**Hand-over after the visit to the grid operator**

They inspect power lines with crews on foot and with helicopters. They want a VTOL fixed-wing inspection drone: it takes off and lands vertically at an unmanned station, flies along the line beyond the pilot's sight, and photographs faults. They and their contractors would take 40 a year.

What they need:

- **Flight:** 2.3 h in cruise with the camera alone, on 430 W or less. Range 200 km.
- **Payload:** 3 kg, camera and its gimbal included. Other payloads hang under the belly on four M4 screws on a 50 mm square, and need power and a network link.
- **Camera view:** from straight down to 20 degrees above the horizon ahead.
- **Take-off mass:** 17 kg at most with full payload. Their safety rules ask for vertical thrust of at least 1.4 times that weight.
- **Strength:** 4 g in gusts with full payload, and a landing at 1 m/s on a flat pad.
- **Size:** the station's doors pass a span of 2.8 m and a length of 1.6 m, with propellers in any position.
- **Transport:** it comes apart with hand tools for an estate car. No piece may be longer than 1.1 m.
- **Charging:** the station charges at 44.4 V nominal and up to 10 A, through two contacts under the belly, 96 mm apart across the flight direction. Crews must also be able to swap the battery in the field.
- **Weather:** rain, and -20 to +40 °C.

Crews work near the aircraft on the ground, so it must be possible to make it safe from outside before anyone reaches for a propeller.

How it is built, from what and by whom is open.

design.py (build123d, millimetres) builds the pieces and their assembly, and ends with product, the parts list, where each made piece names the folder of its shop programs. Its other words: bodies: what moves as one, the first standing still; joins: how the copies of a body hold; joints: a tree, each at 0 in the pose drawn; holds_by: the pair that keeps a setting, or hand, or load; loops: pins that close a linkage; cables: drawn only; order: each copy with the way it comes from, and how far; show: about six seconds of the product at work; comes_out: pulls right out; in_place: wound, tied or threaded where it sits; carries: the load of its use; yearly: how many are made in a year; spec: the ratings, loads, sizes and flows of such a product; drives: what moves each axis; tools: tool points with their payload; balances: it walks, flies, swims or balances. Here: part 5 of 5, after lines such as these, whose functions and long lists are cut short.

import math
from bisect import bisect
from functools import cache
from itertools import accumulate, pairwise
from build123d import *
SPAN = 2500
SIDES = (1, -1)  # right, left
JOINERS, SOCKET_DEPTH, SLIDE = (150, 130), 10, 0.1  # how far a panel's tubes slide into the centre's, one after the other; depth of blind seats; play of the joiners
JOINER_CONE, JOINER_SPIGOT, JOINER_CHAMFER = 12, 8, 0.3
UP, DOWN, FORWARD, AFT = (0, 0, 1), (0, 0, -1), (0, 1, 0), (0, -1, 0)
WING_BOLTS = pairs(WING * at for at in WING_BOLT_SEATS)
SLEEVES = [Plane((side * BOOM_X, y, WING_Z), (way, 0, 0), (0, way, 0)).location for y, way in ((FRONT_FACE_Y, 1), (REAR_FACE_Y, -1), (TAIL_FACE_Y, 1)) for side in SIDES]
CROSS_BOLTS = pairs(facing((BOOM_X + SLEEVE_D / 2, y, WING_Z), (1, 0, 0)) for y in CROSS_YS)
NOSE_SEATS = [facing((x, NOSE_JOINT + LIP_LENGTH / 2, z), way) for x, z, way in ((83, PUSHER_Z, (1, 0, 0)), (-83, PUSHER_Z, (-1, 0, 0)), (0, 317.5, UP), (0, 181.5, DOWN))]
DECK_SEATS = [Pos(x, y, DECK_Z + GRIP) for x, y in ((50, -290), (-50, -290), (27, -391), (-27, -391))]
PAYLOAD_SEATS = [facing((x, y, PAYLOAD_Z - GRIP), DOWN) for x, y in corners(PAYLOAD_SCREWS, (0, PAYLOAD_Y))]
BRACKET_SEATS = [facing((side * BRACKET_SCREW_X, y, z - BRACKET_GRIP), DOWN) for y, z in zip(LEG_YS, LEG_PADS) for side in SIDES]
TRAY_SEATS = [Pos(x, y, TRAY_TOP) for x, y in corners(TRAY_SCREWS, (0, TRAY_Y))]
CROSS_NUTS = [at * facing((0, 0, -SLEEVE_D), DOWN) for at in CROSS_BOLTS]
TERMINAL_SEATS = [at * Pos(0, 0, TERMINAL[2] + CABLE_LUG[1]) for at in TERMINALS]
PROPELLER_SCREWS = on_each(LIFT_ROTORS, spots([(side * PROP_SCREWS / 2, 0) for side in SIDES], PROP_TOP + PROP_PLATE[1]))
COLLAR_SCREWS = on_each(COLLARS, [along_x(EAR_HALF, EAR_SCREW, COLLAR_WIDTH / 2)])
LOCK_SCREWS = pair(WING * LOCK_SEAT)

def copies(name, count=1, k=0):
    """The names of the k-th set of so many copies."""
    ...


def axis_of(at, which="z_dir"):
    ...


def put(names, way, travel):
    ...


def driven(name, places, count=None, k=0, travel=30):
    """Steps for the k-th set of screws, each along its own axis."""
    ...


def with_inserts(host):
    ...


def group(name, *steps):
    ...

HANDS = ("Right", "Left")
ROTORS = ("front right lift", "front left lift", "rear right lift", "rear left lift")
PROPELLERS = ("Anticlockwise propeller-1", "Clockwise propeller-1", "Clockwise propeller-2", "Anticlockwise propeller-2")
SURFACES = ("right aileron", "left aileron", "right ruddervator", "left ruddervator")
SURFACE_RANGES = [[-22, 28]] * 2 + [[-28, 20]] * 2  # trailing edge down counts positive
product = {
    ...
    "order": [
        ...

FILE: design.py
        group("deck hatch", {"put": ["Deck hatch-1"]}, put("Antenna mast-1", UP, 20), put("Mast nut, thread lock-1", DOWN, 15), put("GNSS receiver-1", UP, 10), put("Backup radio-1", DOWN, 60)),
        group("payload hatch", *with_inserts("Payload hatch-1")),
        group("battery", {"put": ["Battery tray-1"]}, put("Battery-1", UP, 20), {"put": copies("Battery strap", 2), "in_place": "threaded"}),
        *with_inserts("Pod front-1"), put(["Battery socket-1", "Nose socket-1"], FORWARD, 220),
        put("@pod rear", AFT, 30),
        *(step for k, end in enumerate(("Front", "Rear")) for step in (put(f"@{end} gear", DOWN, 20), *driven("Bracket screw, thread lock", BRACKET_SEATS, 2, k))),
        put("@avionics", UP, 120), *driven("Tray screw, thread lock", TRAY_SEATS, travel=90),
        put(copies("Cable lug", 2), UP, 70), *driven("Terminal screw, nylon patch", TERMINAL_SEATS, travel=70), put("Wing seal-1", UP, 20),
        put("@battery", FORWARD, 220),
        put("@nose", FORWARD, 40), *driven("Nose screw, nylon patch", NOSE_SEATS),
        put("@deck hatch", UP, 30), *driven("Hatch screw, nylon patch", DECK_SEATS), put("@payload hatch", DOWN, 20), *driven("Payload screw, nylon patch", PAYLOAD_SEATS),
        put("@centre wing", UP, 40), put(copies("Wing washer", 4), UP, 30), *driven("Wing bolt, nylon patch", WING_BOLTS, travel=45),
        *(put(f"@boom {k + 1}", axis_of(SLEEVES[k]), 70) for k in range(4)),
        put("@tail", AFT, 70), *driven("Boom bolt", CROSS_BOLTS, travel=40), *driven("Boom lock nut", CROSS_NUTS, travel=10), *driven("Collar screw, nylon patch", COLLAR_SCREWS, travel=15),
        *(put(f"@{hand} panel", (side, 0, 0), JOINERS[0] + JOINER_CONE + 10) for hand, side in zip(HANDS, SIDES)), *driven("Panel lock screw, nylon patch", LOCK_SCREWS),
        put(list(PROPELLERS), UP, 20), put(copies("Hub plate", 4), UP, 10), *driven("Hub screw, thread lock", PROPELLER_SCREWS),
        put("Pusher propeller-1", AFT, 40), put("Pusher washer-1", AFT, 25), put("Pusher nut-1", AFT, 20),
    ],
    "show": [
        {"move": {name + " servo": reach[k % 2] for k, (name, reach) in enumerate(zip(SURFACES, SURFACE_RANGES))}, "seconds": 0.7},
        {"move": {name + " servo": reach[1 - k % 2] for k, (name, reach) in enumerate(zip(SURFACES, SURFACE_RANGES))}, "seconds": 0.9},
        {"move": {**{name: 1440 for name in ROTORS}, **{name + " servo": 0 for name in SURFACES}}, "seconds": 1.6, "steady": True},
        {"move": {**{name: 2520 for name in ROTORS}, "pusher": 1080}, "seconds": 1.2, "steady": True},
        {"move": {"pusher": 2880, "camera pan": 90, "camera tilt": -70, **{name + " servo": angle for name, angle in zip(SURFACES, (-12, 12, -15, -15))}}, "seconds": 1.8, "steady": True},
    ],
    # laminated aircraft: 13.7 kg at take-off less 3 kg of payload, plus the camera. In printed nylon the pieces weigh 12.6 kg and the leads 0.5 kg,
    #   so the drives are sized for 15.7 kg at take-off: 38.5 N and 0.87 N m a rotor in hover, 60 N at full power, 1.6 times the weight.
    # Watts and hours are estimates for cruise at 22 m/s with the camera alone: 180 km, with 100 Wh for take-off and landing and a tenth of the battery left.
    "spec": {"size": [SPAN, None, None], "grams": 11000, "volts": 44.4, "watts": 430, "run_hours": 2.3, "use": "outdoor"},
}
